Hi, I'd like you to start on a mini camera quadcopter that lives in its own charging case. It's for people who want selfies and short clips on a day out and have never flown anything. They steer it from a phone, up to 50 m away in the open, and get 720p video. It has to hold its spot hands-off while they pose, indoors as well. I want nine minutes in the air on one battery, and the aircraft at 120 g or less. Beginners will brush walls and people, so a light push of a finger from the side shouldn't reach the spinning blades. If the phone dies, you must be able to hold the thing from below and switch it off.

The aircraft goes into the case ready to fly. Shut, the case may measure 190 x 190 x 60 mm at most, handles and hinges included, and the full set should stay under 400 g. The case charges two batteries at once from an ordinary 5 V, 3 A USB-C supply, within an hour and a half. Swapping a battery takes no tools, and it can't go in the wrong way round. We ship one battery with each set and sell spares. The lid opens with one thumb, 6 N or less, and stays at whatever angle you leave it. Someone will lean on the open lid while holding the case down, so it should survive 10 N at its edge.

Plan for about 50,000 sets a year. It sits at the cheap end of the shelf, so cost matters a lot, but it should look clean, with no wires showing. Processes and suppliers are up to you.

The designer's answer:

**Nine minutes from a small cell**

Flight time settles the aircraft, so I start there. At about 100 g each of four rotors carries 0.98 / 4 = 0.245 N. A 68 mm propeller sweeps 0.0036 m², so the air moves down through it at √(0.245 / (2 × 1.2 × 0.0036)) = 5.3 m/s, which is 1.3 W of ideal power per rotor. Blades this small and cheap motors each lose about half, so with the electronics I plan for 25 W in hover. A lithium polymer cell of 3.85 V and 1.1 Ah holds 4.2 Wh, or 10.2 minutes; nine minutes use 89 % of it. Propellers of 55 mm would make a smaller case, but ideal power rises by 68/55, the total goes to about 30 W, and even the whole cell lasts only a little over eight minutes.

Brushless motors would last longer, but each needs a three-phase driver. At this price I take coreless brushed motors, 8.5 x 20 mm, with one transistor each and the propeller straight on the 1 mm shaft. Hover asks 1.35 mN m at 19,300 rpm against a rating of 1.5. At 24,000 rpm thrust and torque rise by (24/19.3)² = 1.55, so the torque is 2.1 mN m, just inside the 2.2 that a 3 A limit allows. Lift is then one and a half times the weight, for seconds at a time, and at best on a freshly charged cell: the motor needs 1.9 V for that speed and 2.0 V for the current. How much lift is left on a cell at 3.55 V has to be worked out before release.

**Where the two batteries go**

The motors sit on a 118 mm diagonal, and with guards the aircraft is 157 mm square. Folding arms would shrink it, but they add four joints and flexing leads, and 157 mm fits the limit unfolded.

The battery is 57 mm across. Charging seats outside the guards make the case at least 157 + 57 = 214 mm long. In front of the nose and behind the tail they need 2 × (40 + 57) = 194 mm plus walls. Both break 190 mm. I sink the seats into the tray floor, under the aircraft. A seated battery would stand almost 8 mm into the stowed belly, and raising the aircraft by that much takes the 53 mm case past 60. So the seats are used with the aircraft lifted out, and no spare travels under it.

**One battery, two identical seats**

A pack on a plug would be cheapest, but beginners pull on wires. The cell goes into a round ABS tub under a cap that completes the body's dome. Aircraft and charger have the same seat: two catches, a pin that admits the battery one way only, and sprung contacts under three gilt pads. A rigid toe goes in first, next to the contacts, and a bead on a sprung tongue snaps in opposite. A nail tab lifts it out.

Full throttle draws about 12 A, so the aircraft has two contacts per pole, 6 A each, and a fifth for the thermistor. With 45 mΩ in the path, a cell at 3.55 V sags to about 3.0 V, so the logic runs at 2.8 V.

**Body, windows and guards**

The upper shell is one ABS moulding with a 1.2 mm skin, four motor pods and the battery well. A kidney-shaped window under each propeller lets the wash through, which leaves every pod on two slim arms. The cans are pressed between crush ribs and held by elastic adhesive. A black ABS belly closes the body with seven screws; silicone feet hide the four under the pods.

Each guard is a nylon band, 1 x 4.2 mm, that runs past two rotors and clips to two pods. The same moulding serves left and right. There are 2 mm between blade tip and band, measured outward, but the band's top edge is only level with the undersides of the tips. The band's free end reaches about 32 mm past its spoke; with I = 0.35 mm⁴ and E near 1,500 MPa, closing those 2 mm takes 3EIδ/L³, about 0.1 N. It turns a graze aside and no more.

**Boards and leads**

The flight board hangs under the battery well. Below it are the Wi-Fi video module, an optical-flow and height sensor that looks down through a window, and the power switch. The module makes 1.3 W of heat, which goes through a silicone pad into an aluminium plate over seven slots in the belly. The film antenna stands in the tail, and a flat cable runs from the camera in the nose. Motor leads run inside the side arms, lamp leads inside the front and rear arms, all to keyed plugs. Everything with a lead is fixed to the upper shell, so the belly carries no wires. The button under the belly is clear of the rotors; held for two seconds it resets the controller by wire, and the motors go off even if the software hangs.

**Lid, hinges and latch**

A plain hinge would let the lid drop. Two bought torque inserts hold 0.05 N m each. The lid, at an estimated 94 g with its centre 84 mm from the axis, asks 0.094 × 9.81 × 0.084 = 0.077 N m.

At 110° a heel on each die-cast zinc link meets the leaf screwed to the base. Ten newtons at the edge, 164 mm out, give 0.82 N m per hinge. Without the liner's help, that puts about 230 N on the pin between link and ABS bracket. With 1.25 mm of ABS in front of the pin, each cheek would see 230 / (4 × 1.25 × 1.7) = 27 MPa in shear, more than ABS can be trusted with. So it has 2.5 mm there, which brings the shear down to 230 / (4 × 2.5 × 1.7) = 14 MPa. The cheeks slope down toward the front, so they swing past the guards with 0.2 mm to spare at nominal sizes. Moulding tolerances can use that up, so the new guards must leave more room there. The link's lower end also bears on the lid's liner, close behind it.

The latch is one acetal rocker with button, hooks and pivot. Its 16 N spring pushes 5 mm above the pivot and the thumb 21 mm above it, so the button starts at 3.8 N and frees the hooks at about 4.2 N, plus friction at the hooks and the drag of the lid's bumper. A silicone bumper lifts the freed lid so that the hooks don't catch again.

The lid is 1.2 mm thick and its liner 0.9 mm, cemented together over a grid of ribs into one panel. It clears the spinners by 1.2 mm.

**Making it**

At 50,000 sets a year moulds pay for themselves, so the shells, tray, guards and propellers are injection moulded. That asks for draft, thin even walls, and openings under the catches where the mould's steel can pass. Hinge links and leaves are die-cast, then drilled and plated. Contacts are stamped phosphor bronze, gilt. Feet and bumper are pressed silicone. Motors, cell, camera, radio, sensor and hinge inserts are bought.

The base takes charger board, latch and hinges from above; then the tray goes on and five screws from below tie it down. In the aircraft, the motors go into their pods from above; lamps, camera and antenna go into the upturned shell, then the board, plugs and belly. Guards, propellers and battery follow. The aircraft is set in, and the finished lid is pinned to its links last. For repair, pull the feet and undo the seven screws. The lens reaches 0.15 mm into the ring glued round it, so the belly's nose has to be eased forward as it comes off. A motor can still be pushed out of its adhesive.

**Check against the brief**

- Shut size: met, 164 x 169 x 53 mm over button, hinges and feet, with the aircraft inside ready to fly.
- Mass: met by estimate, about 320 g for the set and 100 g for the aircraft.
- Nine minutes: to be tested, with the new guards' grams. At 100 g and in still air 11 % of the cell is left on paper, but hover power rises with mass to the power 1.5. As 1.08^1.5 = 1.12, 8 g more would use that up.
- 50 m range and hands-off hover: to be tested. The module encodes 720p at 30 frames a second.
- Finger push on the guards: missed. A free end gives way at about 0.1 N, a finger can slip over the band's top edge to the tips, and 76 mm between the bands is open at front and rear. The bands must close at front and rear, rise past the blade tips and get a second spoke per rotor, so that a light push leaves the blades clear. Their stiffness has to be worked out, along with the grams, the swinging lid's room and the camera's view.
- Switching off from below: to be tested. The two-second reset does it, but the button has to go 0.35 mm below the belly's surface, so a soft fingertip must follow it in.
- Charging: two channels of 1.2 A into 1.1 Ah take 55 minutes plus the taper, from 2.4 A at 5 V. Ninety minutes leave 35 for the taper, whose length isn't worked out yet; to be tested.
- Battery swap: met, no tools and one way round.
- Thumb force: to be tested. The spring asks 4.2 N, which leaves 1.8 N for friction and the bumper's drag. The bumper loads hooks and tab with about 4 N each, so their friction coefficients may add up to 1.8 × 21 / (4 × 24.5) = 0.39. Unless the bumper bends along with the latch, silicone on acetal can exceed that alone; the spring must then be softer.
- Lid stays put: met on paper, 0.10 against 0.077 N m. A loss of 23 % lets the lid sink, so the inserts' tolerance and wear are to be tested.
- 10 N on the open lid: to be tested. On paper the brackets' cheeks hold even without the liner's help, at 14 MPa in shear against about 40 / √3 = 23 MPa for ABS. The cemented joint behind them and the liner's 0.9 mm wall carry the same 0.82 N m and still have to be worked out. A free case tips long before that.
- No visible wires: met.
- Cost: not costed. Prices for parts, moulds and assembly at 50,000 sets a year have to be added up before moulds are ordered.

Two bought parts depend on what suppliers offer: the inserts' torque and the radio's 2.7 to 4.5 V input. The battery's cut-off may trip as low as 14 A, only 2 A above full throttle. A trip in the air drops the aircraft on whoever is below, so the lowest trip point must go up; how far has to be worked out from the motors' current peaks and from what cell and contacts stand in a short.

I haven't yet put the new guards or the higher cut-off into the model that follows. Both hold up its release, because people could get hurt.

design.py (build123d, millimetres) builds the pieces and their assembly, and ends with product, the parts list, where each made piece names the folder of its shop programs. Its other words: bodies: what moves as one, the first standing still; joins: how the copies of a body hold; joints: a tree, each at 0 in the pose drawn; after: joints that move first; holds_by: the pair that keeps a setting, or hand, or load; loose: taken away before the rest moves; stops: copies that meet at the end of a range; followers: pushed along until they touch; springs: their two ends; cables: drawn only; order: each copy with the way it comes from, and how far; show: about six seconds of the product at work; bends: pressed aside as the other moves; yearly: how many are made in a year; spec: the ratings, loads, sizes and flows of such a product; drives: what moves each axis; balances: it walks, flies, swims or balances. Part 1 of 2:

FILE: design.py
from functools import cache
from math import acos, atan2, cos, degrees, hypot, radians, sin, sqrt, tan

from build123d import *


UP = (Align.CENTER, Align.CENTER, Align.MIN)
DOWN = (Align.CENTER, Align.CENTER, Align.MAX)
SIDES = (-1, 1)
DIAGONALS = (45, 135, 225, 315)
DRAFT = 0.6
RIB_DRAFT = 1
CAST_DRAFT = 2
SHUT_DRAFT = 3  # where the halves of a mould shut on each other
GLUE_GAP = 0.05

# ---- Aircraft. Its pieces share one origin: under the centre, level with the soles of the feet.
WHEELBASE = 118
ARM = WHEELBASE / 2
MOTOR_XY = ARM * cos(radians(45))
BODY_W = 102
BODY_H = 33
DOME_R = 84
SKIN = 1.2
WALL = 1.1
NOSE = 40
LOBE_R = 16
LOBE_XY = BODY_W / 2 - LOBE_R
WAIST_R = (LOBE_XY**2 + (NOSE - LOBE_XY) ** 2 - LOBE_R**2) / (2 * (LOBE_R - NOSE + LOBE_XY))
SKIRT_Z = 1

# The kidney window under each propeller: inner arc, shoulder, horn, and the waist round the pod
WINDOW_IN = 27.3
WINDOW_R = 18.7
WINDOW_ARC = 36
SHOULDER_R = 8
HORN_R = 2.2
HORN_ANGLE = 48
POD_WAIST_R = 7.8

POD_H = 28
POD_D = 11
POD_LOWER_D = 11.5
POD_BLEND = 1.2
POD_BORE = 8.8
POD_WEB_Z = (11, 14)
COLLAR_Z = 20.8
SLOT_Z = 9.7
SLOT_SIZE = (6.2, 1.8)
SLOT_IN = 4.5
POD_EYE = (3, 22.7, 24.5)  # width, lower and upper edge; it takes the tooth of a guard's collar

BELLY_Z = 4.2
BELLY_LINE = [(22, BELLY_Z), (28.5, 14), (41, 14), (51, 9.1), (64, 1.5)]  # radius, height
BELLY_BLEND = 5
BELLY_END = 63
BELLY_FLOOR = BELLY_Z + WALL
VENTS = 6
VENT_PITCH = 11.7
VENT_W = 1  # 0.7 would need too thin a blade of steel
VENT_TOP = 21
LENS_Z = 18.6
BEZEL_D = 5.8
BEZEL_L = 1.6
BEZEL_FLAT = 2.45  # for the gate's scar

SMALL_SCREW = (1.4, 4)
SMALL_PILOT = 1.15
SMALL_CLEAR = 1.7
BOSS_D = 3.3
POST_D = 5.6
POST_BORE = 3.4
POD_POST_Z = 6.5
HULL_POST_Z = 18.5
HULL_POSTS = [(-33, 0), (33, 0), (0, 33)]
SOLE = (6.4, 1)  # diameter and height of a landing foot
WIRE_CLIP = (37.8, 13.2, 50, 20)  # x, y, heading and height of the leads in a side arm
WIRE_POST = (46.7, 30.6, 8.4)  # x, y and tip
WIRE_POST_D = 1.5
MOTOR_LEAD = 0.8
LAMP_LEAD = 0.5
FLOOR_VENTS = (7, 2.8, 1.4, 12)  # number, pitch, width and length of the slots under the heat spreader

# Battery, and the seat that takes it in aircraft and charger alike
CAP_D = 57
CAP_GAP = 0.15
CAP_FLAT = 28.1  # at the rear, for the gate's scar
TAB_SIZE = (2, 5.5)
TAB_ANGLE = 225
WELL_Z = 17
WELL_T = 1.2
WELL_UNDER = WELL_Z - WELL_T
WELL_DRAFT = 1.2  # with the tub's, it gives the battery room to tilt out
SEAT_R = 24.65
TUB_R = 24  # at its foot
TUB_DRAFT = 3.5
TUB_FLAT = 22.4
TUB_T = 1.1
TUB_FLAT_WALL = 1.2
TUB_FLOOR = WELL_Z + TUB_T
TOE_TIP = 23.4  # the rigid toe, by the contacts
BEAD_TIP = 23.1  # the sprung bead, by the nail tab
BEAD_SLOPE = 40
BATTERY_TILT = 8
LUG_TIP = 22.7
LUG_W = 8
LUG_Z = 2.3
SLIT_W = 1.1
SLIT_TOP = 27.3
KEY_AT = (0, -21.2)
KEY_D = 2
SCAR = (5, 0.3)  # a dimple that clears the scar of a gate
CELL = (32, 32, 9.5)  # with its sealed end; 0.4 is free at square corners, and 1.1 over them for swelling
CELL_SEAL = (2.5, 5.5, 0.6)  # length, height and thickness of the end that the tabs leave
PAD_X = 17.6
PAD_PITCH = 3.4
PAD_YS = (-PAD_PITCH, 0, PAD_PITCH)  # minus, thermistor, plus
FLIGHT_YS = (-2 * PAD_PITCH, *PAD_YS, 2 * PAD_PITCH)  # in the aircraft two contacts share each pole
PAD_WINDOW = (14.2, 20.2, 17.2)  # from, to, width
BATTERY_BOARD = [(13.7, -15.8), (16.3, -15.8), (20.5, -9.9), (20.5, 9.9), (16.3, 15.8), (13.7, 15.8)]
CELL_TABS = [(15.3, side * 12.8) for side in SIDES]  # minus, plus
THIN_BOARD = 0.8
BOARD_RIBS = [(17, 20.3, 1.5), (17.6, 19.2, -11.6)]  # from, to and y of the cap's ribs, between the battery board's parts
BOARD_RIB_T = 1.2

# Drives
MOTOR_D = 8.5
MOTOR_L = 20
MOTOR_TOP = 36.6
MOTOR_GRIP = 0.1
SHAFT_D = 1
SHAFT_OUT = 5
PROP_D = 68
PROP_Z = 40.2
HUB_D = 6.5
HUB_Z = (-2.8, 4)
HUB_BORE = 0.95
HUB_DEPTH = MOTOR_TOP + SHAFT_OUT - PROP_Z - HUB_Z[0]  # the shaft bottoms before the hub meets the bearing
# radius, chord, pitch angle, thickness
BLADE = [(2, 4, 34, 1.3), (7, 7, 29, 1), (12, 8.4, 21, 0.9), (18, 8.2, 15, 0.85), (24, 7, 12, 0.8), (30, 5, 10, 0.75), (PROP_D / 2, 2.6, 9, 0.7)]
BLADE_EDGE = 0.4

GUARD_R = 37  # 38 would not let the lid pass
GUARD_T = 1
GUARD_Z = 37.7
GUARD_H = 4.2
GUARD_WAIST = 64.5
GUARD_END = 6  # degrees past the rotor's fore-and-aft line
COLLAR_D = 13.2
COLLAR_MID = 24
COLLAR_EAR = 8.8
COLLAR_TOOTH = 0.8
# radius from the rotor, height of the middle, depth, width
SPOKE = [(6, COLLAR_MID, 5.6, 2.2), (20, 29.6, 3.6, 2), (33.5, 35.3, 2.2, 1.8), (GUARD_R - 0.5, GUARD_Z, 3.6, 1.8)]

# Electronics of the aircraft
BOARD_W = 43
BOARD_CORNER = 8.6
BOARD_Z = 12.6
BOARD_T = 1
BOARD_TOP = BOARD_Z + BOARD_T
BOARD_HOLES = [(x * 14.2, y * 14.2) for x in SIDES for y in SIDES]
MOTOR_SOCKET = (18, 8)  # Molex Pico-EZmate, one at each corner; all sockets lie under the board
LAMP_SOCKET = (9.2, 18.3)  # JST SUR
RADIO_AT = (0, -5.5)
RADIO = (22, 20, 3.3)
RADIO_PCB = 1
RADIO_SOCKET = (8.5, 2)
CAMERA_SOCKET = (16, 4.5, 1.2)  # on the radio module's front edge
SWITCH_AT = (-6.6, 10.5)
SWITCH_H = 5
SWITCH_TRAVEL = 0.25
BUTTON_PLAY = 0.2
BUTTON_D = 5
BUTTON_FLANGE = 7
BAROMETER_AT = (-16.5, 0)
FOAM = (6, 3)
THERMAL_PAD = (12, 4)
THERMAL_PAD_AT = (-1, -3)
SPREADER = [(18, 4), (-18, 4), (-18, -5), (-7, -17.5), (7, -17.5), (18, -5)]
SPREADER_T = 0.5
SPREADER_R = 1.5
SPREADER_PINS = [(s * 14, -1) for s in SIDES]
SPREADER_PIN_D = 1.6
FLOW_AT = (5.5, 10.7)
FLOW_BOARD = (10, 9, 0.8)
FLOW_HOOD = (8, 5, 6.2)
PANE = (12, 8, 0.5)
CAMERA = (6.5, 3)  # side and depth of its body
CAMERA_BARREL = 3
CAMERA_Y = -35
ANTENNA = (16, 5, 0.2)
ANTENNA_Y = 36.4
ANTENNA_Z = 18.3
LAMP = (1.1, 1.6, 3.2)

# Spring contacts: flat foot, ramp angle, height of the crest
CONTACT_T = 0.3
CONTACT_W = 2.4
CONTACT_R = 0.6
CONTACT_TAIL = 0.8
CONTACT_STROKE = 0.7

# ---- Case. Its pieces share one origin: under the centre, on the table.
CASE_W = 164
CASE_R = 38
CORNER_XY = CASE_W / 2 - CASE_R
CASE_FOOT = (8, 1)
BASE_Z = CASE_FOOT[1]
BASE_FLOOR = BASE_Z + 1.5
BASE_DRAFT = 1.8
SEAM_Z = 27
LIP_H = 2
LIP_Z = SEAM_Z + LIP_H
LIP_OUT = 80.65
LIP_IN = 79.7
LID_H = 26
LID_T = 1.2
LINER_T = 0.9
LINER_RIBS = (8, 20, 0.8, 0.5)  # number each way, pitch, width and height
LINER_TOP = SEAM_Z + LID_H - LID_T - LINER_RIBS[3]
LINER_OUT = CASE_W / 2 - LID_T - 3 * GLUE_GAP
LINER_RIM = LIP_Z + 0.6
LID_OPEN = 26
LID_RANGE = 110

TRAY_T = 1.2
TRAY_IN = 77.8
TRAY_Z = 9
TRAY_SLOPE = 18
TRAY_BLEND = 10
TRAY_GATE = (0, -32)
SEAT_X = 42
SEAT_Z = 4
SEAT_RIM_R = 27.8
POCKET_Z = 5
POCKET_LEAD = 2.5
POCKET_FROM = 57.4
HOVER = 6

CASE_SCREW = (2, 6)
CASE_PILOT = 1.6
CASE_CLEAR = 2.3
CASE_BOSS_D = 4.2
CASE_SCREWS = [(x * 50, y * 74) for x in SIDES for y in SIDES]
CUP_Z = (5, 6.5)

HINGE_X = 32.7
HINGE_Y = CASE_W / 2 + 0.2
LINK_W = 10.4
LINK_PLAY = 0.1
LINK_FACES = (-7.8, -2.5)  # front and back, from the hinge axis
LINK_REBATE = (-4.3, 4.4)  # it clears the bracket's plate
LINK_H = 11.3
KNUCKLE_R = 2.4
HEEL_R = 3.8
HINGE_BARREL = (3, 3.3)  # a torque insert: its knurled barrel, and the head that runs in the leaf
HINGE_PIN = 2  # the insert's knurled shaft
CROSS_PIN = (2, 14)  # ISO 8742
CROSS_PIN_AT = (-6.05, 9.2)
PIN_GRIP = 0.05
BRACKET_W = 14
BRACKET_Z = (2.9, 12.6)
BRACKET_TOE = 1.2
LEAF_W = 15.6
LEAF_EYES = (HINGE_BARREL[1] + 0.1, HINGE_PIN)
LEAF_FACES = (-4.4, -2.8)
LEAF_BRIDGE = (-4.4, -2.6)
LEAF_FOOT = (-19, 1.5, -9.4)  # underside, thickness, tip
LEAF_SCREWS = [(side * 4.6, -7) for side in SIDES]
BLOCK_W = 18.4
BLOCK_Y = 75.6

TAB_W = 25
BUTTON_W = 23
BUTTON_Z = SEAM_Z - 3.3
BUTTON_TOP = SEAM_Z - 0.4
BUTTON_PROUD = 0.9  # so a thumb frees the hooks before it meets the wall
HOOK_X = 17.5
HOOK_W = 5.4
HOOK_Z = SEAM_Z + 1.2
HOOK_PLAY = 0.3
HOOK_TIP = 80.5
HOOK_RAMP = 1.35
LATCH_W = 42
LATCH_BAR_Z = SEAM_Z - 4.5
LATCH_BACK = -78.2
LATCH_PIVOT = (LATCH_BACK, 4.2)
LATCH_PIN = (2.4, 50)
LATCH_SWING = 4.5
LATCH_RIB_X = 23
STEM_RIB = (5, 1.2, 2.2)  # place, width and depth
SPRING_Z = 9.2
SPRING = dict(wire=0.6, outer=4, active_coils=3.5, free_length=6.7, fitted_length=5)  # 16 N, which is 4 N at the button
BUMPER = (3.6, 4, 0.8)  # diameter, free length, and its squeeze under the shut lid
BUMPER_PLUG = (2.9, 3.5)
BUMPER_Y = -77.7
BUMPER_Z = LIP_Z - BUMPER[2] + BUMPER[1]

CHARGER = (28, -16, 78.4)  # width, front and rear edge
CHARGER_Z = BASE_FLOOR + 0.5
CHARGER_TOP = CHARGER_Z + THIN_BOARD
CHARGER_PINS = [(0, -11), (-10.5, 60), (10.5, 63)]
CHARGER_PIN_D = 2.2
CHARGER_SCREW_Z = CHARGER_Z - 0.9  # the seat of the screw that ties base, board and tray together between the contacts
CHARGER_BOSS = (5, 3.2)  # the tray's boss for it, and the nose that passes the board
CHARGER_HOLE_D = CHARGER_BOSS[1] + 0.3
BASE_GATE = (0, 8)
USB_OPENING = (12.6, 6.6)  # it passes the 12.35 x 6.5 grip of a USB Type-C plug
USB_MOUTH = 79.1
USB_LEGS = (4.5, 8.64, 3.8)  # their middle behind the mouth, and their pitch across and along
USB_Z = CHARGER_TOP + 1.65
STATUS_X = 10
STATUS_GUIDE = (2, 3.4)

FLIGHT_CONTACT = (2, 25, TUB_FLOOR - BOARD_TOP)
CHARGE_CONTACT = (11.3, 50, SEAT_Z + TUB_T + CONTACT_STROKE - CHARGER_TOP)


# ---- Shared outlines and bodies
def slope(angle):
    return tan(radians(angle))


def polar(centre, radius, angle):
    return Vector(centre) + Vector(cos(radians(angle)), sin(radians(angle))) * radius


def dome_z(radius, depth=0.0):
    """Height of the dome, or of a sphere that lies depth under it."""
    return BODY_H - DOME_R + sqrt((DOME_R - depth) ** 2 - radius**2)


@cache
def dome(depth=0.0):
    """All that lies under the dome, less depth."""
    reach = 68
    with BuildPart() as ball:
        with BuildSketch(Plane.XZ):
            with BuildLine():
                RadiusArc((0, dome_z(0, depth)), (reach, dome_z(reach, depth)), DOME_R - depth)
                Polyline((reach, dome_z(reach, depth)), (reach, -10), (0, -10), (0, dome_z(0, depth)))
            make_face()
        revolve(axis=Axis.Z)
    return ball.part


def body_plan(inset=0.0):
    """Four lobes with a hollow waist between each two."""
    lobe = Vector(LOBE_XY, LOBE_XY)
    meet = lobe + (Vector(0, NOSE + WAIST_R) - lobe).normalized() * (LOBE_R - inset)
    waist = [Vector(-meet.X, meet.Y), Vector(0, NOSE - inset), meet]
    corner = [meet, polar(lobe, LOBE_R - inset, 45), Vector(meet.Y, meet.X)]
    with BuildSketch() as plan:
        with BuildLine():
            for turn in range(0, 360, 90):
                for arc in (waist, corner):
                    ThreePointArc(*[point.rotate(Axis.Z, turn) for point in arc])
        make_face()
    return plan.sketch


def window_plan(grow=0.0):
    """The four kidney windows."""
    inner, pod = Vector(WINDOW_IN + WINDOW_R, 0), Vector(ARM, 0)
    shoulder = polar(inner, WINDOW_R - SHOULDER_R, 180 - WINDOW_ARC)
    horn = polar(pod, POD_WAIST_R + HORN_R, 180 - HORN_ANGLE)
    run = horn - shoulder
    flank = degrees(atan2(run.Y, run.X) + acos((SHOULDER_R - HORN_R) / run.length))
    with BuildSketch() as one:
        with BuildLine():
            CenterArc(shoulder, SHOULDER_R + grow, flank, 180 - WINDOW_ARC - flank)
            Line(polar(shoulder, SHOULDER_R + grow, flank), polar(horn, HORN_R + grow, flank))
            CenterArc(horn, HORN_R + grow, -HORN_ANGLE, flank + HORN_ANGLE)
            mirror(about=Plane.XZ)
            CenterArc(inner, WINDOW_R + grow, 180 - WINDOW_ARC, 2 * WINDOW_ARC)
            CenterArc(pod, POD_WAIST_R - grow, 180 - HORN_ANGLE, 2 * HORN_ANGLE)
        make_face()
    return Sketch([one.face().rotate(Axis.Z, turn) for turn in DIAGONALS])


@cache
def hull(inset=0.0):
    """The belly's outline with its windows, drawn in downward by the draft."""
    with BuildPart() as prism:
        with BuildSketch(facing(BODY_H, 0)):
            add(body_plan(inset))
        extrude(amount=BODY_H, taper=DRAFT)
        extrude(window_plan(inset + BODY_H * slope(DRAFT)), amount=BODY_H, dir=(0, 0, 1), taper=DRAFT, mode=Mode.SUBTRACT)
    return prism.part


@cache
def keel(inset=0.0):
    """All that lies above the belly's underside, less inset."""
    with BuildPart() as bowl:
        with BuildSketch(Plane.XZ) as section:
            Polygon(*[(-r, z) for r, z in BELLY_LINE[::-1]], *BELLY_LINE, (70, 1.5), (70, 40), (-70, 40), (-70, 1.5), align=None)
            fillet([v for v in section.vertices() if abs(v.X) < BELLY_END], BELLY_BLEND)
            if inset:
                offset(amount=-inset, kind=Kind.INTERSECTION)
            split(bisect_by=Plane.YZ)
        revolve(axis=Axis.Z)
    return bowl.part


def facing(start, end, x=0.0, y=0.0):
    """The level plane at start that looks toward end."""
    return Plane((x, y, start), x_dir=(1, 0, 0), z_dir=(0, 0, end - start))


def stud(diameter, start, end, draft=RIB_DRAFT):
    """A round boss, pin or hole along Z that narrows from start to end."""
    with BuildPart() as cone:
        with BuildSketch(Plane.XZ):
            Polygon((0, start), (diameter / 2, start), (diameter / 2 - abs(end - start) * slope(draft), end), (0, end), align=None)
        revolve(axis=Axis.Z)
    return cone.part


def rib(x0, x1, y0, y1, start, end, draft=RIB_DRAFT):
    """A rib, block or slot along Z that narrows from start to end."""
    with BuildPart() as block:
        with BuildSketch(facing(start, end, (x0 + x1) / 2, (y0 + y1) / 2)):
            Rectangle(abs(x1 - x0), abs(y1 - y0))
        extrude(amount=abs(end - start), taper=draft)
    return block.part


def spur(x0, x1, z0, z1, start, end, draft=RIB_DRAFT):
    """A rib or block along Y that narrows from start to end."""
    with BuildPart() as block:
        with BuildSketch(Plane(((x0 + x1) / 2, start, (z0 + z1) / 2), x_dir=(1, 0, 0), z_dir=(0, end - start, 0))):
            Rectangle(abs(x1 - x0), abs(z1 - z0))
        extrude(amount=abs(end - start), taper=draft)
    return block.part


def case_body(half, start, end, draft, blend=0.0):
    """The case's rounded square, half wide at start, narrowing to end, where its edge is blended."""
    with BuildPart() as body:
        with BuildSketch(facing(start, end)):
            RectangleRounded(2 * half, 2 * half, half - CORNER_XY)
        extrude(amount=abs(end - start), taper=draft)
        if blend:
            fillet(body.faces().sort_by(Axis.Z)[-1 if end > start else 0].edges(), blend)
    return body.part


def seat_lug(floor, high):
    """The catch on the +X side of a battery seat."""
    low = floor + LUG_Z
    with BuildPart() as lug:
        with BuildSketch(Plane.XZ):
            Polygon((LUG_TIP, low), (SEAT_R + 0.3, low), (SEAT_R + 0.3, high), (LUG_TIP + 0.6, high), (LUG_TIP + 0.02, low + 0.4), align=None)
        extrude(amount=LUG_W / 2, both=True)
    return lug.part


def lug_opening(floor, inner=LUG_TIP - 0.4, width=LUG_W + 1):
    """The opening under a catch, which the mould's core passes through."""
    return rib(inner, SEAT_R + 2, -width / 2, width / 2, floor - 1.5, floor + LUG_Z, 3)


def dimple(face, way=-1):
    return stud(SCAR[0], face, face + way * SCAR[1], 30)


def contact_keeper(heel, roof, board, row):
    """A rib that holds down the heels of a row of contacts, which run along +X from heel."""
    half = row[-1] + CONTACT_W / 2
    return rib(heel + 0.1, heel + 1.5, -half, half, roof, board + CONTACT_T)


def light_slot(inner, outer, shrink=0.0):
    """The oblong of a pod's light, along X from the pod's axis."""
    with BuildPart() as slot:
        with BuildSketch(Plane.YZ.offset(inner)):
            with Locations((0, SLOT_Z)):
                SlotOverall(SLOT_SIZE[0] - 2 * shrink, SLOT_SIZE[1] - 2 * shrink, rotation=90)
        extrude(amount=outer - inner)
    return slot.part


def pod_eye(outer):
    """The opening for a collar's tooth, along X from the pod's axis."""
    width, low, high = POD_EYE
    return Solid.make_box(outer - POD_BORE / 2 + 0.6, width, high - low, Plane((POD_BORE / 2 - 0.6, -width / 2, low)))


@cache
def vents():
    """Six slots in the inner wall of each window, open downward."""
    blade = rib(WINDOW_R - 0.5, WINDOW_R + WALL + 0.45, -VENT_W / 2 - 0.1, VENT_W / 2 + 0.1, BELLY_Z + 2, VENT_TOP, DRAFT)
    with BuildPart() as slots:
        with PolarLocations(WINDOW_IN + WINDOW_R, 4, 45):
            with PolarLocations(0, VENTS, 180 - VENT_PITCH * (VENTS - 1) / 2, VENT_PITCH * VENTS):
                add(blade)
    return slots.part


# ---- Aircraft: shells
def pod():
    """One motor pod about its own axis, +X pointing away from the body."""
    seat_z = MOTOR_TOP - MOTOR_L
    with BuildPart() as tube:
        add(stud(POD_LOWER_D + 2 * COLLAR_Z * slope(RIB_DRAFT), 0, COLLAR_Z))
        add(stud(POD_D + 2 * (POD_H - COLLAR_Z) * slope(RIB_DRAFT), COLLAR_Z, POD_H))
        add(stud(POD_BORE, POD_H, seat_z, DRAFT), mode=Mode.SUBTRACT)
        add(stud(MOTOR_D - 0.8, seat_z, POD_WEB_Z[1]), mode=Mode.SUBTRACT)
        add(pod_hollow(), mode=Mode.SUBTRACT)
        # the can stands on a ledge, gripped by six crush ribs
        with BuildSketch(Plane.XZ) as gripper:
            grip, root = (MOTOR_D - MOTOR_GRIP) / 2, POD_BORE / 2 + 0.1
            Polygon((grip, seat_z), (root, seat_z), (root, POD_H - 0.1), (grip + 0.2, POD_H - 0.1), (grip, POD_H - 1.5), align=None)
        one = extrude(gripper.sketch, amount=1, both=True, mode=Mode.PRIVATE) & rib(0, POD_D, -0.2, 0.2, seat_z, POD_H, DRAFT)
        with PolarLocations(0, 6, 30):
            add(one)
        add([light_slot(SLOT_IN - 0.5, POD_D), pod_eye(POD_D)], mode=Mode.SUBTRACT)
    return tube.part


def pod_hollow():
    """The room under a motor, less the web and the boss for the pod's screw."""
    with BuildPart() as room:
        add(stud(POD_BORE + 0.65, 0, POD_WEB_Z[1], RIB_DRAFT + 0.5))
        add(rib(-0.65, 0.65, -POD_D / 2, POD_D / 2, POD_WEB_Z[1], POD_WEB_Z[0]), mode=Mode.SUBTRACT)
        add(stud(BOSS_D + 0.2, POD_WEB_Z[1], POD_POST_Z), mode=Mode.SUBTRACT)
    return room.part


def wire_clips():
    """In each arm the leads run taut round a post and between two more: the motor's in the side arms, the lamp's, twisted, in the others."""
    x, y, heading, z = WIRE_CLIP
    post_x, post_y, tip = WIRE_POST
    with BuildPart() as clips:
        with Locations(Location((x, y), heading), Location((y, x), 90 - heading)):
            with GridLocations(0, WIRE_POST_D + MOTOR_LEAD - 0.15, 1, 2):
                add(stud(WIRE_POST_D, z + 3, z - 1.1, DRAFT))
        with Locations((post_x, post_y), (post_y, post_x)):
            add(stud(WIRE_POST_D, tip + 4, tip, DRAFT))
        mirror(about=Plane.YZ)
        mirror(about=Plane.XZ)
    return clips.part


def camera_cradle():
    """Two cheeks, a roof and a back stop; the flat cable leaves under the stop, with nothing beside it."""
    half, back, root = CAMERA[0] / 2, CAMERA_Y + CAMERA[1], dome_z(-CAMERA_Y - 5)
    with BuildPart() as cradle:
        for side in SIDES:
            add(rib(side * half, side * (half + 1.1), CAMERA_Y - 0.5, back, root, LENS_Z - 1, DRAFT))
        add(rib(-0.5, 0.5, CAMERA_Y, back + 0.5, root, LENS_Z + half, DRAFT))
        add(rib(-1.8, 1.8, back - 0.04, back + 1.05, root, LENS_Z + 1, DRAFT))
    return cradle.part


@cache
def make_upper_shell():
    with BuildPart() as bosses:
        with Locations(*HULL_POSTS):
            add(stud(BOSS_D + 0.3, BODY_H, HULL_POST_Z, DRAFT))
        add([wire_clips(), camera_cradle()])
        add(rib(-ANTENNA[0] / 2, ANTENNA[0] / 2, ANTENNA_Y - 0.06, ANTENNA_Y + 1.05, dome_z(ANTENNA_Y), ANTENNA_Z - ANTENNA[1] / 2, DRAFT))
        add(dome(SKIN / 2), mode=Mode.INTERSECT)
    with BuildPart() as shell:
        # the domed skin, with the recess for the battery's cap
        extrude(body_plan(), amount=BODY_H + 1, dir=(0, 0, 1))
        extrude(window_plan(), amount=BODY_H + 1, dir=(0, 0, 1), mode=Mode.SUBTRACT)
        add(dome(), mode=Mode.INTERSECT)
        add(dome(SKIN), mode=Mode.SUBTRACT)
        Cylinder(CAP_D / 2 + CAP_GAP / 2, BODY_H + 1, align=UP, mode=Mode.SUBTRACT)
        with PolarLocations(ARM, 4, 45):
            Cylinder(POD_D / 2 - 0.2, BODY_H, align=UP, mode=Mode.SUBTRACT)
        for turn in DIAGONALS:
            add(trimmed_pod().rotate(Axis.Z, turn))
        top = shell.faces().filter_by(GeomType.SPHERE).sort_by(Axis.Z)[-1]
        fillet([wire.edge() for wire in top.inner_wires() if wire.bounding_box().size.X < 1.2 * POD_LOWER_D], POD_BLEND)
        Box(2 * BODY_W, 2 * BODY_W, 2 * SKIRT_Z, mode=Mode.SUBTRACT)
        # the battery well hangs on a ledge under the cap
        add(battery_well())
        # screw bosses, clips, the camera's cradle and the antenna's wall: all that has a lead is fixed to this shell
        add(bosses.part)
        with Locations(*HULL_POSTS):
            add(stud(SMALL_PILOT, HULL_POST_Z, HULL_POST_Z + SMALL_SCREW[1], DRAFT), mode=Mode.SUBTRACT)
        with PolarLocations(ARM, 4, 45):
            add(stud(SMALL_PILOT, POD_POST_Z, POD_POST_Z + SMALL_SCREW[1], DRAFT), mode=Mode.SUBTRACT)
    return shell.part


@cache
def trimmed_pod():
    """A pod in its place on +X: its tube ends on the skin, its boss reaches further down."""
    with BuildPart() as under:
        add(dome(SKIN))
        with Locations((ARM, 0)):
            add(stud(BOSS_D + 1, POD_WEB_Z[1], POD_POST_Z - 1, 0), mode=Mode.SUBTRACT)
    with BuildPart() as one:
        with Locations((ARM, 0)):
            add(pod())
        add(under.part, mode=Mode.SUBTRACT)
    return one.part


def battery_well():
    """The well for the battery, hung on the ledge that its cap lies on."""
    flare = (dome_z(SEAT_R, SKIN) - WELL_Z) * slope(WELL_DRAFT)
    inner, outer, seam, reach = SEAT_R + flare, SEAT_R + flare + WELL_T, CAP_D / 2 + 0.3, CAP_D / 2 + 1.2
    on = lambda radius, depth: (radius, dome_z(radius, depth))
    with BuildPart() as well:
        with BuildSketch(Plane.XZ):
            Polygon(on(outer - 0.3, SKIN + 0.03), on(seam, SKIN + 0.03), on(seam, SKIN / 2), on(reach, SKIN / 2), on(reach - 0.05, 2 * SKIN), on(outer - 0.3, 2 * SKIN), align=None)
        revolve(axis=Axis.Z)
        extrude(window_plan(WALL + 0.08), amount=BODY_H, dir=(0, 0, 1), mode=Mode.SUBTRACT)
        with BuildSketch(Plane.XZ):
            Polygon((0, WELL_Z), (SEAT_R, WELL_Z), on(inner, SKIN + 0.3), on(inner + 0.25, SKIN + 0.05), on(outer, SKIN + 0.05), (SEAT_R + WELL_T, WELL_UNDER), (0, WELL_UNDER), align=None)
        revolve(axis=Axis.Z)
        with PolarLocations(0, 2):
            add(lug_opening(WELL_Z), mode=Mode.SUBTRACT)
            add(seat_lug(WELL_Z, WELL_Z + LUG_Z + 1.5))
        add(rib(PAD_WINDOW[0] - 2.5, PAD_WINDOW[1], -PAD_WINDOW[2] / 2, PAD_WINDOW[2] / 2, WELL_Z - 2, WELL_Z + 1, 0), mode=Mode.SUBTRACT)
        with Locations(KEY_AT):
            add(stud(KEY_D, WELL_Z, WELL_Z + 1.2, 5))
        add(stud(SCAR[0] - 1, WELL_Z, WELL_UNDER), mode=Mode.SUBTRACT)  # clears the scar of the tub's gate
        add(contact_keeper(contact_start(*FLIGHT_CONTACT), WELL_UNDER, BOARD_TOP, FLIGHT_YS))
        with Locations(BAROMETER_AT):  # this pad squeezes the barometer's foam by 30 %
            add(stud(1.3 * FOAM[0], WELL_UNDER, BOARD_TOP + 0.7 * FOAM[1], 30))
        with Locations(*BOARD_HOLES):  # the flight board hangs under the well
            add(stud(BOSS_D + 0.1, WELL_UNDER, BOARD_TOP))
            Cylinder(SMALL_PILOT / 2, WELL_Z + 1, align=UP, mode=Mode.SUBTRACT)
    return well.part


def lens_opening(reach=3):
    with BuildPart() as opening:
        with Locations(Location((0, -NOSE + BEZEL_L + 0.2, LENS_Z), (90, 0, 0))):
            Cylinder(BEZEL_D / 2, reach, align=UP)
    return opening.part


def screw_post(foot, top, widest):
    """A post of the belly that one of the upper shell's bosses stands on."""
    with BuildPart() as post:
        add([stud(POST_D + 0.2, widest, foot), stud(POST_D + 0.2, widest, top)])
    return post.part


def screw_recess(foot, top):
    with BuildPart() as recess:
        add([stud(POST_BORE + 0.1, foot - 1, top - WALL), stud(SMALL_CLEAR, foot, top + 1, 0)])
    return recess.part


@cache
def make_belly():
    with BuildPart() as room:
        add(hull(WALL))
        add(keel(WALL), mode=Mode.INTERSECT)
    arm_floor = BELLY_LINE[1][1] + WALL
    with BuildPart() as belly:
        add(hull())
        add(keel(), mode=Mode.INTERSECT)
        add(dome(SKIN), mode=Mode.INTERSECT)
        Cylinder(BELLY_END, BODY_H, align=UP, mode=Mode.INTERSECT)
        add(room.part, mode=Mode.SUBTRACT)
        add(vents(), mode=Mode.SUBTRACT)
        # screw posts; those at the corners carry the feet
        with PolarLocations(ARM, 4, 45):
            add(screw_post(SOLE[1], POD_POST_Z, POD_POST_Z - 1.2))
            add(screw_recess(SOLE[1], POD_POST_Z), mode=Mode.SUBTRACT)
        with Locations(*HULL_POSTS):
            add(screw_post(arm_floor - 0.6, HULL_POST_Z, arm_floor - 0.5))
            add(screw_recess(arm_floor - WALL, HULL_POST_Z), mode=Mode.SUBTRACT)
        # the heat spreader lies on the floor, over slots that bare it to the air
        with Locations(*SPREADER_PINS):
            add(stud(SPREADER_PIN_D, BELLY_FLOOR, BELLY_FLOOR + 1.5))
        count, pitch, width, length = FLOOR_VENTS
        with BuildSketch():
            with Locations(RADIO_AT):
                with GridLocations(pitch, 0, count, 1):
                    SlotOverall(length, width, rotation=90)
        extrude(amount=BELLY_FLOOR + 0.5, mode=Mode.SUBTRACT)
        # the flow sensor's opening and the power button's guide
        with Locations(FLOW_AT):
            Box(PANE[0] - 2.4, PANE[1] - 2.4, 2 * BELLY_FLOOR + 1, mode=Mode.SUBTRACT)
        with Locations(SWITCH_AT):
            add(stud(BUTTON_FLANGE + 1.2 + 2 * WALL, BELLY_FLOOR, BELLY_FLOOR + 1.8))
            add(stud(BUTTON_FLANGE + 1.2, BELLY_FLOOR + 1.8, BELLY_FLOOR), mode=Mode.SUBTRACT)
            Cylinder(BUTTON_D / 2 + 0.2, 2 * BELLY_FLOOR + 1, mode=Mode.SUBTRACT)
        # a pad shuts the camera's cradle from below
        add(rib(-CAMERA[0] / 2, CAMERA[0] / 2, CAMERA_Y, CAMERA_Y + CAMERA[1] - 0.5, arm_floor - 0.4, LENS_Z - CAMERA[0] / 2 - 0.1))
        add(lens_opening(), mode=Mode.SUBTRACT)
    return belly.part


def make_lens_bezel():
    with BuildPart() as bezel:
        with BuildSketch(Plane.XZ):
            outer = BEZEL_D / 2 - GLUE_GAP
            Polygon((1.3, 0), (outer - 0.3, 0), (outer, 0.3), (outer, BEZEL_L), (outer - 0.35, BEZEL_L), (1.3, 0.8), align=None)
        revolve(axis=Axis.Z)
        add(rib(BEZEL_FLAT, BEZEL_D, -BEZEL_D / 2, BEZEL_D / 2, 0, 1, 0), mode=Mode.SUBTRACT)
    return bezel.part


def make_pod_light_guide():
    with BuildPart() as guide:
        add(light_slot(SLOT_IN, POD_LOWER_D / 2 + 0.15, GLUE_GAP))
    return guide.part


def make_landing_foot():
    with BuildPart() as foot:
        Cylinder(SOLE[0] / 2, SOLE[1], align=UP)
        fillet(foot.edges().group_by(Axis.Z)[0], 0.5)
        with BuildSketch(Plane.XZ):  # the plug, with a barb that the post's bore squeezes
            stem, barb = POST_BORE / 2 + 0.05, POST_BORE / 2 + 0.25
            Polygon((0, SOLE[1]), (stem, SOLE[1]), (stem, 2.2), (barb, 2.4), (barb, 2.9), (stem - 0.3, 4), (0, 4), align=None)
        revolve(axis=Axis.Z)
    return foot.part


def make_power_button():
    with BuildPart() as button:
        add(stud(BUTTON_D, BELLY_FLOOR, BELLY_Z - 0.1))
        add(stud(BUTTON_FLANGE, BELLY_FLOOR, BELLY_FLOOR + 1))
        add(stud(BUTTON_D - 2, BELLY_FLOOR + 1, BOARD_Z - SWITCH_H - BUTTON_PLAY))
    return button.part


# ---- Battery
def tub_radius(z):
    return TUB_R + (z - WELL_Z) * slope(TUB_DRAFT)


@cache
def make_battery_cap():
    with BuildPart() as lugs:  # they centre it in the tub while the cement sets
        low = dome_z(TUB_R, SKIN) - 1
        inner = tub_radius(low) - TUB_T - 0.2
        for side in SIDES:
            add(rib(-3, 3, side * (inner - 1), side * inner, dome_z(TUB_R - 2, SKIN / 2), low))
            add(rib(side * (TUB_FLAT - TUB_FLAT_WALL - 1), side * (TUB_FLAT - TUB_FLAT_WALL), -3, 3, dome_z(TUB_FLAT - 3, SKIN / 2), dome_z(TUB_FLAT, SKIN) - 1))
        # two ribs back the battery board against the contacts' push; its glue only keeps it in place
        for start, end, y in BOARD_RIBS:
            add(rib(start, end, y - BOARD_RIB_T / 2, y + BOARD_RIB_T / 2, dome_z(hypot(start, y), SKIN / 2), TUB_FLOOR + THIN_BOARD + GLUE_GAP, DRAFT))
        add(dome(SKIN / 2), mode=Mode.INTERSECT)
    with BuildPart() as cap:
        with BuildSketch():
            Circle(CAP_D / 2 - CAP_GAP / 2)
            split(bisect_by=Plane.XZ.offset(-CAP_FLAT))
            add(window_plan(), mode=Mode.SUBTRACT)
            with PolarLocations(WINDOW_IN, 1, TAB_ANGLE):
                RectangleRounded(2 * TAB_SIZE[0], TAB_SIZE[1], 0.6)
        extrude(amount=BODY_H + 1)
        add(dome(), mode=Mode.INTERSECT)
        add(dome(SKIN), mode=Mode.SUBTRACT)
        add(lugs.part)
    return cap.part


def tub_room(inset, floor):
    """The inside of the battery's tub: round, with two flats."""
    with BuildPart() as room:
        for z in (floor, BODY_H):
            with BuildSketch(Plane.XY.offset(z)):
                Circle(tub_radius(z) - inset)
                Rectangle(2 * (TUB_FLAT - inset * TUB_FLAT_WALL / TUB_T + (z - floor) * slope(DRAFT)), 4 * TUB_R, mode=Mode.INTERSECT)
        loft(ruled=True)
    return room.part


def tongue_slits():
    """They free a tongue in the flat on -X, on both sides and from the floor, and end round."""
    inner, half = TUB_FLAT - TUB_FLAT_WALL, LUG_W / 2
    with BuildPart() as slits:
        for side in SIDES:
            add(rib(SLIT_W - inner, -TUB_FLAT - 1, side * half, side * (half + SLIT_W + 0.2), WELL_Z - 1, SLIT_TOP, DRAFT))
        fillet(slits.edges().filter_by(Axis.X).group_by(Axis.Z)[-1], 0.45)
        add(rib(SLIT_W - inner, -inner, -half - SLIT_W, half + SLIT_W, WELL_Z - 1, TUB_FLOOR, 0))
    return slits.part


def bead_crest(tip):
    """Height of the crest of a bead whose sloping top just touches the seat's catch."""
    return WELL_Z + LUG_Z - (tip - LUG_TIP) * slope(BEAD_SLOPE)


@cache
def make_battery_tub():
    with BuildPart() as tub:
        add(stud(2 * tub_radius(BODY_H), BODY_H, WELL_Z, TUB_DRAFT))
        chamfer(tub.edges().group_by(Axis.Z)[0], 0.6)
        add(rib(-TUB_FLAT, TUB_FLAT, -2 * TUB_R, 2 * TUB_R, WELL_Z, BODY_H, DRAFT), mode=Mode.INTERSECT)
        # The toe goes under its catch first, and takes nine tenths of the contacts' 8 N. The bead then snaps down:
        # its tongue, 8.3 long, gives 0.4 to 0.5 at a strain of 0.9 to 1.2 %, and lets go at about 11 N on the nail tab.
        with BuildSketch(Plane.XZ):
            for side, tip in ((1, TOE_TIP), (-1, BEAD_TIP)):
                crest, root = bead_crest(tip), TUB_FLAT - 0.3
                outline = [(root, WELL_Z), (TUB_FLAT + 0.05, WELL_Z), (tip, crest - 0.35), (tip, crest), (root, crest + (tip - root) * slope(BEAD_SLOPE))]
                Polygon(*[(side * x, z) for x, z in outline[::side]], align=None)
        extrude(amount=LUG_W / 2, both=True)
        add(dome(SKIN), mode=Mode.INTERSECT)
        add(tub_room(TUB_T, TUB_FLOOR), mode=Mode.SUBTRACT)
        add(rib(PAD_WINDOW[0], PAD_WINDOW[1], -PAD_WINDOW[2] / 2, PAD_WINDOW[2] / 2, WELL_Z - 1, WELL_Z + 2, 0), mode=Mode.SUBTRACT)
        add(tongue_slits(), mode=Mode.SUBTRACT)
        with Locations((*KEY_AT, WELL_Z)):
            Cylinder(KEY_D / 2 + 0.5, 4, mode=Mode.SUBTRACT)
    return tub.part


def make_cell():
    length, width, thick = CELL
    seal, height, foil = CELL_SEAL
    with BuildPart() as cell:
        with Locations((-seal / 2, 0)):
            Box(length - seal, width, thick, align=UP)
        fillet(cell.edges(), 0.8)
        with Locations(((length - seal) / 2, 0, height)):
            Box(seal, width - 2, foil)
    return cell.part


def make_battery_board():
    with BuildPart() as board:
        with BuildSketch():
            Polygon(*BATTERY_BOARD, align=None)
        extrude(amount=THIN_BOARD)
    return board.part


# ---- Rotors and guards
def make_motor_can():
    with BuildPart() as can:
        Cylinder(MOTOR_D / 2, MOTOR_L, align=DOWN)
        fillet(can.edges().group_by(Axis.Z)[-1], 0.4)
        Cylinder(1.5, 0.5, align=UP)  # the front bearing's nose
        with Locations((0, 0, -MOTOR_L)):
            Cylinder(MOTOR_D / 2 - 0.5, 0.8, mode=Mode.SUBTRACT)  # the brush cap lies inside the rim
        with Locations((0, 0, 0.5)):
            Cylinder(SHAFT_D / 2 + 0.03, MOTOR_L - 1.5, align=DOWN, mode=Mode.SUBTRACT)
    return can.part


def make_motor_shaft():
    with BuildPart() as shaft:
        with Locations((0, 0, SHAFT_OUT)):
            Cylinder(SHAFT_D / 2, SHAFT_OUT + MOTOR_L - 3, align=DOWN)
        chamfer(shaft.edges().group_by(Axis.Z)[-1], 0.1)
    return shaft.part


def blade_point(row, hand, along, above):
    """A point of a blade's section: along the chord from its middle, in chords, and above it in mm. Hand 1 turns anticlockwise."""
    radius, chord, angle, _ = row
    return Vector(radius, hand * along * chord * cos(radians(angle)), along * chord * sin(radians(angle)) + above)


def propeller(hand):
    sections = []
    for row in BLADE:
        edge = BLADE_EDGE / 2
        lead, trail = ([blade_point(row, hand, end, up) for up in (-edge, edge)] for end in (0.5, -0.5))
        with BuildLine() as outline:
            Polyline(lead[1], lead[0], trail[0], trail[1])
            ThreePointArc(trail[1], blade_point(row, hand, 0, row[3] - edge), lead[1])
        sections.append(Face(outline.wire()))
    with BuildPart() as blade:
        loft(sections)
    low, high = HUB_Z
    with BuildPart() as prop:
        with BuildSketch(Plane.XZ):
            with BuildLine():
                Polyline((0.9, high), (0, high), (0, low), (HUB_D / 2 - 1.2, low))
                RadiusArc((HUB_D / 2 - 1.2, low), (HUB_D / 2, low + 1.2), -1.2)
                Line((HUB_D / 2, low + 1.2), (HUB_D / 2, 0.9))
                TangentArc((HUB_D / 2, 0.9), (0.9, high), tangent=(0, 1))
            make_face()
        revolve(axis=Axis.Z)
        with PolarLocations(0, 2):
            add(blade.part)
        with Locations((0, 0, low)):
            Cylinder(HUB_BORE / 2, HUB_DEPTH, align=UP, mode=Mode.SUBTRACT)
            Cone(HUB_BORE / 2 + 0.3, HUB_BORE / 2, 0.3, align=UP, mode=Mode.SUBTRACT)
    return prop.part


@cache
def make_propeller_cw():
    return propeller(-1)


@cache
def make_propeller_ccw():
    return propeller(1)


def guard_line(inset):
    """The three arcs of a guard's band on the -X side, inset from its outer face."""
    reach = GUARD_WAIST - MOTOR_XY
    waist_r = (reach**2 + MOTOR_XY**2 - GUARD_R**2) / (2 * (GUARD_R - reach))
    meet = 180 + degrees(atan2(MOTOR_XY, reach + waist_r))
    rear = [polar((-MOTOR_XY, MOTOR_XY), GUARD_R - inset, angle) for angle in (90 - GUARD_END, 135, meet)]
    front = [Vector(point.X, -point.Y) for point in rear[::-1]]
    return [rear, [rear[-1], Vector(-GUARD_WAIST + inset, 0), front[0]], front]


def guard_clip():
    """A collar with its ears and its spoke, about the rotor's axis, the spoke on +X."""
    bore = POD_D / 2 + (POD_H - COLLAR_MID) * slope(RIB_DRAFT) - 0.04
    up, down = (POD_H - COLLAR_MID) * slope(DRAFT), (COLLAR_MID - COLLAR_Z) * slope(RIB_DRAFT)
    outer = COLLAR_D / 2
    with BuildPart() as clip:
        with BuildSketch(Plane.XZ.rotated((0, 0, -135))):
            Polygon((bore, COLLAR_MID), (bore + down, COLLAR_Z), (outer - down, COLLAR_Z), (outer, COLLAR_MID), (outer - up, POD_H), (bore + up, POD_H), align=None)
        revolve(axis=Axis.Z, revolution_arc=270)
        with PolarLocations(0, 2, 135, 180):
            for end in (COLLAR_Z, POD_H):
                add(rib(bore + 0.02, COLLAR_EAR, -0.55, 0.55, COLLAR_MID, end, DRAFT))
        fillet([e for e in clip.edges() if hypot(e.center().X, e.center().Y) > COLLAR_EAR - 0.2 and abs(e.center().Z - COLLAR_MID) > 3], 0.8)
        with BuildSketch(Plane.XZ):  # the tooth: a ramp below, a square ledge on top
            tip = bore - COLLAR_TOOTH
            Polygon((bore + 0.3, POD_EYE[1] - 0.3), (bore + 0.3, POD_EYE[2] - 0.15), (tip + 0.02, POD_EYE[2] - 0.15), (tip, COLLAR_MID), align=None)
        extrude(amount=POD_EYE[0] / 2 - 0.3, both=True)
    with BuildPart() as spoke:
        for radius, z, depth, width in SPOKE:
            with BuildSketch(Plane.YZ.offset(radius)):
                with Locations((0, z)):
                    Polygon((width / 2, 0), (width / 2 - 0.3, depth / 2), (0.3 - width / 2, depth / 2), (-width / 2, 0), (0.3 - width / 2, -depth / 2), (width / 2 - 0.3, -depth / 2), align=None)
        loft(ruled=True)
        add(clip.part)
    return spoke.part


@cache
def make_guard():
    arcs = guard_line(GUARD_T / 2)
    half, lean = GUARD_T / 2, GUARD_H / 2 * slope(RIB_DRAFT)
    with BuildPart() as guard:
        with BuildLine() as path:
            first, *_ = [ThreePointArc(*[point + Vector(0, 0, GUARD_Z) for point in arc]) for arc in arcs]
        with BuildSketch(Plane(first @ 0, x_dir=(0, 0, 1), z_dir=first % 0)):
            Polygon((0, half), (-GUARD_H / 2, half - lean), (-GUARD_H / 2, lean - half), (0, -half), (GUARD_H / 2, lean - half), (GUARD_H / 2, half - lean), align=None)
        sweep(path=path.wire())
        with BuildSketch(Plane.XZ):  # rounds the band's two ends
            with Locations((arcs[0][0].X - 0.1, GUARD_Z)):
                RectangleRounded(BODY_W, GUARD_H + 0.1, 1.6, align=(Align.MAX, Align.CENTER))
        extrude(amount=BODY_W, both=True, mode=Mode.INTERSECT)
        with Locations(Location((-MOTOR_XY, MOTOR_XY), 135), Location((-MOTOR_XY, -MOTOR_XY), 225)):
            add(guard_clip())
    return guard.part


# ---- Electronics of the aircraft
def board_outline():
    half, cut = BOARD_W / 2, BOARD_W / 2 - BOARD_CORNER
    return [(half, -cut), (half, cut), (cut, half), (-cut, half), (-half, cut), (-half, -cut), (-cut, -half), (cut, -half)]


def make_flight_board():
    with BuildPart() as board:
        with BuildSketch():
            Polygon(*board_outline(), align=None)
            with Locations(*BOARD_HOLES):
                Circle(SMALL_CLEAR / 2, mode=Mode.SUBTRACT)
        extrude(amount=BOARD_T)
    return board.part


def contact_ramp(angle, height):
    """Length of a contact's straight ramp, and how far its crest lies beyond the foot."""
    turn, middle = radians(angle), CONTACT_R + CONTACT_T / 2
    ramp = (height - CONTACT_T - 2 * middle * (1 - cos(turn))) / sin(turn)
    return ramp, ramp * cos(turn) + 2 * middle * sin(turn)


def contact(foot, angle, height):
    """A leaf that starts at the origin, runs along +X and rises to a rounded crest."""
    ramp, _ = contact_ramp(angle, height)
    middle = CONTACT_R + CONTACT_T / 2
    with BuildPart() as leaf:
        with BuildSketch(Plane.XZ):
            with BuildLine():
                flat = Line((0, CONTACT_T / 2), (foot, CONTACT_T / 2))
                knee = JernArc(flat @ 1, flat % 1, middle, angle)
                rise = PolarLine(knee @ 1, ramp, angle)
                crest = JernArc(rise @ 1, rise % 1, middle, -2 * angle)
                PolarLine(crest @ 1, CONTACT_TAIL, -angle)
            trace(line_width=CONTACT_T)
        extrude(amount=CONTACT_W / 2, both=True)
    return leaf.part


def contact_start(foot, angle, height):
    """Where a contact's foot begins, from the battery's centre, if it comes from the centre."""
    return PAD_X - foot - contact_ramp(angle, height)[1]


CHARGE_HEEL = SEAT_X - 2 * PAD_X + contact_start(*CHARGE_CONTACT)  # these come from outside the seat


def make_flight_contact():
    return contact(*FLIGHT_CONTACT)


def make_charge_contact():
    return contact(*CHARGE_CONTACT)


def make_camera():
    with BuildPart() as camera:  # looks along +Z from the front of its body
        Box(CAMERA[0], CAMERA[0], CAMERA[1], align=DOWN)
        Cylinder(2.6, CAMERA_BARREL, align=UP)
    return camera.part


def make_camera_lens():
    with BuildPart() as lens:
        Cylinder(1.2, 0.5, align=UP)
        fillet(lens.edges().group_by(Axis.Z)[-1], 0.45)
    return lens.part


def make_flow_sensor():
    with BuildPart() as sensor:  # hangs under z = 0
        Box(*FLOW_BOARD, align=DOWN)
        Box(*FLOW_HOOD, align=DOWN)
        with Locations((-1.7, 0, -FLOW_HOOD[2])):
            Cylinder(1.7, 1, mode=Mode.SUBTRACT)  # the flow camera's lens
        with Locations((2.2, 0, -FLOW_HOOD[2])):
            Box(1.6, 3.6, 1, mode=Mode.SUBTRACT)  # the infrared range finder
    return sensor.part


def make_sensor_window():
    with BuildPart() as pane:
        with BuildSketch():
            RectangleRounded(PANE[0], PANE[1], 1)
        extrude(amount=PANE[2])
    return pane.part


def make_radio_module():
    width, depth, high = RADIO
    socket_w, socket_d, socket_h = CAMERA_SOCKET
    with BuildPart() as module:  # hangs under z = 0
        Box(width, depth, RADIO_PCB, align=DOWN)
        with Locations((0, socket_d / 2)):
            Box(width - 2, depth - socket_d - 1, high, align=DOWN)  # the shield can
        with Locations((RADIO_SOCKET[0] - RADIO_AT[0], RADIO_SOCKET[1] - RADIO_AT[1], -RADIO_PCB)):
            Box(5, 5, high, align=DOWN, mode=Mode.SUBTRACT)
            Cylinder(1, 1.25, align=DOWN)  # the antenna's socket
        with Locations((0, (socket_d - depth) / 2, -RADIO_PCB)):
            Box(socket_w, socket_d, socket_h, align=DOWN)  # the camera's socket
    return module.part


def make_thermal_pad():
    with BuildPart() as pad:
        with BuildSketch():
            RectangleRounded(THERMAL_PAD[0], THERMAL_PAD[0], 1)
        extrude(amount=THERMAL_PAD[1])
    return pad.part


def make_heat_spreader():
    with BuildPart() as plate:
        with BuildSketch() as outline:
            Polygon(*SPREADER, align=None)
            fillet(outline.vertices(), SPREADER_R)
            with Locations(*SPREADER_PINS):
                Circle(SPREADER_PIN_D / 2 + 0.1, mode=Mode.SUBTRACT)
        extrude(amount=SPREADER_T)
    return plate.part


def make_barometer_foam():
    with BuildPart() as foam:
        with BuildSketch():
            RectangleRounded(FOAM[0], FOAM[0], 1)
        extrude(amount=FOAM[1])
    return foam.part


def make_antenna():
    with BuildPart() as film:
        Box(ANTENNA[0], ANTENNA[2], ANTENNA[1])
    return film.part


def make_pod_lamp():
    with BuildPart() as lamp:
        Box(*LAMP)
    return lamp.part


def make_switch_body():
    with BuildPart() as body:  # tactile switch, 6 x 6 x 5, surface mount
        Box(6, 6, 3.5, align=UP)
        with Locations((0, 0, 3.5)):
            Cylinder(1.85, 2.6, mode=Mode.SUBTRACT)
        with GridLocations(7.5, 4.5, 2, 2):
            Box(1.5, 0.7, 0.3, align=UP)
    return body.part


def make_switch_plunger():
    with BuildPart() as plunger:
        with Locations((0, 0, SWITCH_H)):
            Cylinder(1.75, 2.3, align=DOWN)
        chamfer(plunger.edges().group_by(Axis.Z)[-1], 0.15)
    return plunger.part

def tapping_screw(diameter, length):
    with BuildPart() as screw:
        with BuildSketch(Plane.XZ):
            head, high = 0.95 * diameter, 0.83 * diameter
            Polygon((0, -length), (0.1 * diameter, -length), (diameter / 2, 0.8 * diameter - length), (diameter / 2, 0), (head, 0), (head, 0.58 * high), (0.7 * head, high), (0, high), align=None)
        revolve(axis=Axis.Z)
        with Locations((0, 0, high)):
            with PolarLocations(0, 2, 0, 180):
                Box(1.1 * diameter, 0.22 * diameter, high, mode=Mode.SUBTRACT)
    return screw.part


def make_small_screw():
    return tapping_screw(*SMALL_SCREW)


def make_case_screw():
    return tapping_screw(*CASE_SCREW)


# ---- Case
def rear_openings(reach=4):
    """The charging socket's opening and the holes of the two status lights."""
    with BuildPart() as openings:
        with BuildSketch(Plane.XZ.offset(-USB_MOUTH + 0.2)):
            with Locations((0, USB_Z)):
                RectangleRounded(*USB_OPENING, 2)
                with GridLocations(2 * STATUS_X, 0, 2, 1):
                    Circle(STATUS_GUIDE[0] / 2)
        extrude(amount=-reach)
    return openings.part


def latch_button(grow, front, back, draft=0):
    """The outline of the latch's button, round at the bottom, from front to back."""
    with BuildPart() as button:
        with BuildSketch(Plane.XZ.offset(-back)) as face:
            with Locations((0, BUTTON_Z - grow)):
                Rectangle(BUTTON_W + 2 * grow, BUTTON_TOP - BUTTON_Z + 5.5 * grow, align=(Align.CENTER, Align.MIN))
            fillet(face.vertices().group_by(Axis.Y)[0], 2.7 + grow)
        extrude(amount=back - front, taper=draft)
    return button.part


def base_notches():
    """Where the latch and the two hinges pass through the base's rim."""
    with BuildPart() as notches:
        add(rib(-LATCH_W / 2 - 1, LATCH_W / 2 + 1, -LIP_OUT - 0.45, -LIP_IN + 1, LIP_Z + 1, SEAM_Z - 0.7, SHUT_DRAFT))
        add(latch_button(0.2, -CASE_W / 2 - 1, -LIP_IN + 1))
        for x in (-HINGE_X, HINGE_X):
            add(rib(x - LEAF_W / 2 - 0.6, x + LEAF_W / 2 + 0.6, LIP_IN - 1, CASE_W / 2 + 1, LIP_Z + 1, SEAM_Z + LEAF_BRIDGE[0] - 0.2, SHUT_DRAFT))
    return notches.part


@cache
def make_base():
    pivot_y, pivot_z = LATCH_PIVOT
    spring_seat = LATCH_BACK + SPRING["fitted_length"]
    with BuildPart() as base:
        add(case_body(CASE_W / 2, SEAM_Z, BASE_Z, BASE_DRAFT, 1))
        add(case_body(LIP_OUT, SEAM_Z, LIP_Z, 1, 0.4))
        add(case_body(LIP_IN, LIP_Z, BASE_FLOOR, DRAFT, 0.25), mode=Mode.SUBTRACT)
        add(base_notches(), mode=Mode.SUBTRACT)
        # the bosses of the hinge leaves, ribbed to the rear wall
        with Locations(*[(side * HINGE_X + x, HINGE_Y + y) for side in SIDES for x, y in LEAF_SCREWS]):
            add(stud(CASE_BOSS_D + 0.2, BASE_FLOOR, SEAM_Z + LEAF_FOOT[0]))
            add(rib(-0.75, 0.75, 0, LIP_IN - HINGE_Y - LEAF_SCREWS[0][1] + 0.3, BASE_FLOOR, SEAM_Z + LEAF_FOOT[0]))
            add(stud(CASE_PILOT, SEAM_Z + LEAF_FOOT[0], BASE_FLOOR + 0.2, 0), mode=Mode.SUBTRACT)
        for side in SIDES:
            # the cradle of the latch's pivot
            x, radius = side * LATCH_RIB_X, LATCH_PIN[0] / 2
            add(rib(x - 1, x + 1, -LIP_IN - 0.2, pivot_y + radius + 1.5, BASE_FLOOR, pivot_z + radius))
            add(rib(x - 2, x + 2, pivot_y - radius - 0.1, pivot_y + radius + 0.1, pivot_z + radius, pivot_z - radius - 0.05), mode=Mode.SUBTRACT)
            x = side * (LATCH_PIN[1] / 2 + 0.2)
            add(rib(x, x + side * 1.1, -LIP_IN - 0.2, pivot_y + radius, BASE_FLOOR, pivot_z + radius))
        # the seat of the latch's spring
        cheek = SPRING["outer"] / 2 + 0.15
        add(rib(-cheek - 1.3, cheek + 1.3, spring_seat - 0.07, spring_seat + 1.4, BASE_FLOOR, SPRING_Z + 1, DRAFT))
        for side in SIDES:
            add(rib(side * cheek, side * (cheek + 1.1), spring_seat - 2, spring_seat + 0.5, BASE_FLOOR, SPRING_Z + 0.9, DRAFT))
            add(rib(side * cheek, side * (cheek + 1.1), spring_seat + 0.6, spring_seat + 6, BASE_FLOOR, TRAY_Z - TRAY_T - 0.3, DRAFT))
        # cups for the tray's screws, hidden by the feet
        with Locations(*CASE_SCREWS):
            add(stud(CASE_BOSS_D + 2.8, BASE_FLOOR, CUP_Z[1]))
            add(stud(CASE_BOSS_D + 0.3, BASE_Z, CUP_Z[0]), mode=Mode.SUBTRACT)
            Cylinder(CASE_CLEAR / 2, SEAM_Z, mode=Mode.SUBTRACT)
        # pads and pins for the charger board
        with Locations(*CHARGER_PINS):
            add(stud(CASE_BOSS_D, BASE_FLOOR, CHARGER_Z))
            add(stud(CHARGER_PIN_D, CHARGER_Z, CHARGER_TOP + 1.2))
        with Locations(*[(side * 10, y) for side in SIDES for y in (0, 30, CHARGER[2] - 5)]):
            add(stud(CASE_BOSS_D - 1, BASE_FLOOR, CHARGER_Z))
        # the pad and recess of the charger's screw
        add(stud(POST_D, BASE_FLOOR, CHARGER_Z))
        add(stud(POST_BORE + 0.1, BASE_Z, CHARGER_SCREW_Z), mode=Mode.SUBTRACT)
        Cylinder(SMALL_CLEAR / 2, SEAM_Z, mode=Mode.SUBTRACT)
        with Locations(TRAY_GATE):
            add(dimple(BASE_FLOOR), mode=Mode.SUBTRACT)
        with Locations((0, USB_MOUTH - USB_LEGS[0])):  # pits for the socket's four legs
            with GridLocations(*USB_LEGS[1:], 2, 2):
                add(rib(-0.8, 0.8, -1.1, 1.1, BASE_FLOOR, BASE_FLOOR - 0.6), mode=Mode.SUBTRACT)
        add(rear_openings(), mode=Mode.SUBTRACT)
    return base.part


def bowl(depth=0.0):
    """The tray's bowl, or a surface that lies depth behind it."""
    return case_body(TRAY_IN + depth / cos(radians(TRAY_SLOPE)), LIP_Z, TRAY_Z - depth, TRAY_SLOPE, TRAY_BLEND + depth)


def pockets(depth=0.0):
    """The four pockets that take the aircraft's feet and lobes, each with a funnel at 45 degrees, or a surface that lies depth behind them."""
    rows = [(TRAY_Z + 0.5 - 0.6 * depth, POCKET_LEAD + 0.5 + 0.8 * depth), (TRAY_Z - POCKET_LEAD - 0.4 * depth, depth), (POCKET_Z - depth, depth - 0.1)]
    with BuildPart() as sunk:
        for z, grow in rows:
            with BuildSketch(Plane.XY.offset(z)):
                RectangleRounded(2 * (ARM + 5 - POCKET_FROM + grow), 24.8 + 2 * grow, 5 + grow)
        loft(ruled=True)
    with BuildPart() as four:
        with PolarLocations(ARM + 3, 4, 45):
            add(sunk.part)
    return four.part


def seat_places():
    """The two battery seats, with the contacts toward the middle. They are used with the aircraft lifted out."""
    return [Location((-SEAT_X, 0), 0), Location((SEAT_X, 0), 180)]


def seat_openings():
    return [lug_opening(SEAT_Z, PAD_WINDOW[0], 2 * PAD_PITCH + CONTACT_W + 2.4), lug_opening(SEAT_Z).rotate(Axis.Z, 180)]


def hinge_slots():
    return [rib(x - LEAF_W / 2 - 0.45, x + LEAF_W / 2 + 0.45, BLOCK_Y + 1.05, CASE_W / 2, LIP_Z - 12, LIP_Z + 1) for x in (-HINGE_X, HINGE_X)]


def latch_notch():
    return rib(-LATCH_W / 2 - 0.8, LATCH_W / 2 + 0.8, -CASE_W / 2, -BLOCK_Y + 1, LIP_Z + 1, LATCH_BAR_Z - 0.5, SHUT_DRAFT)
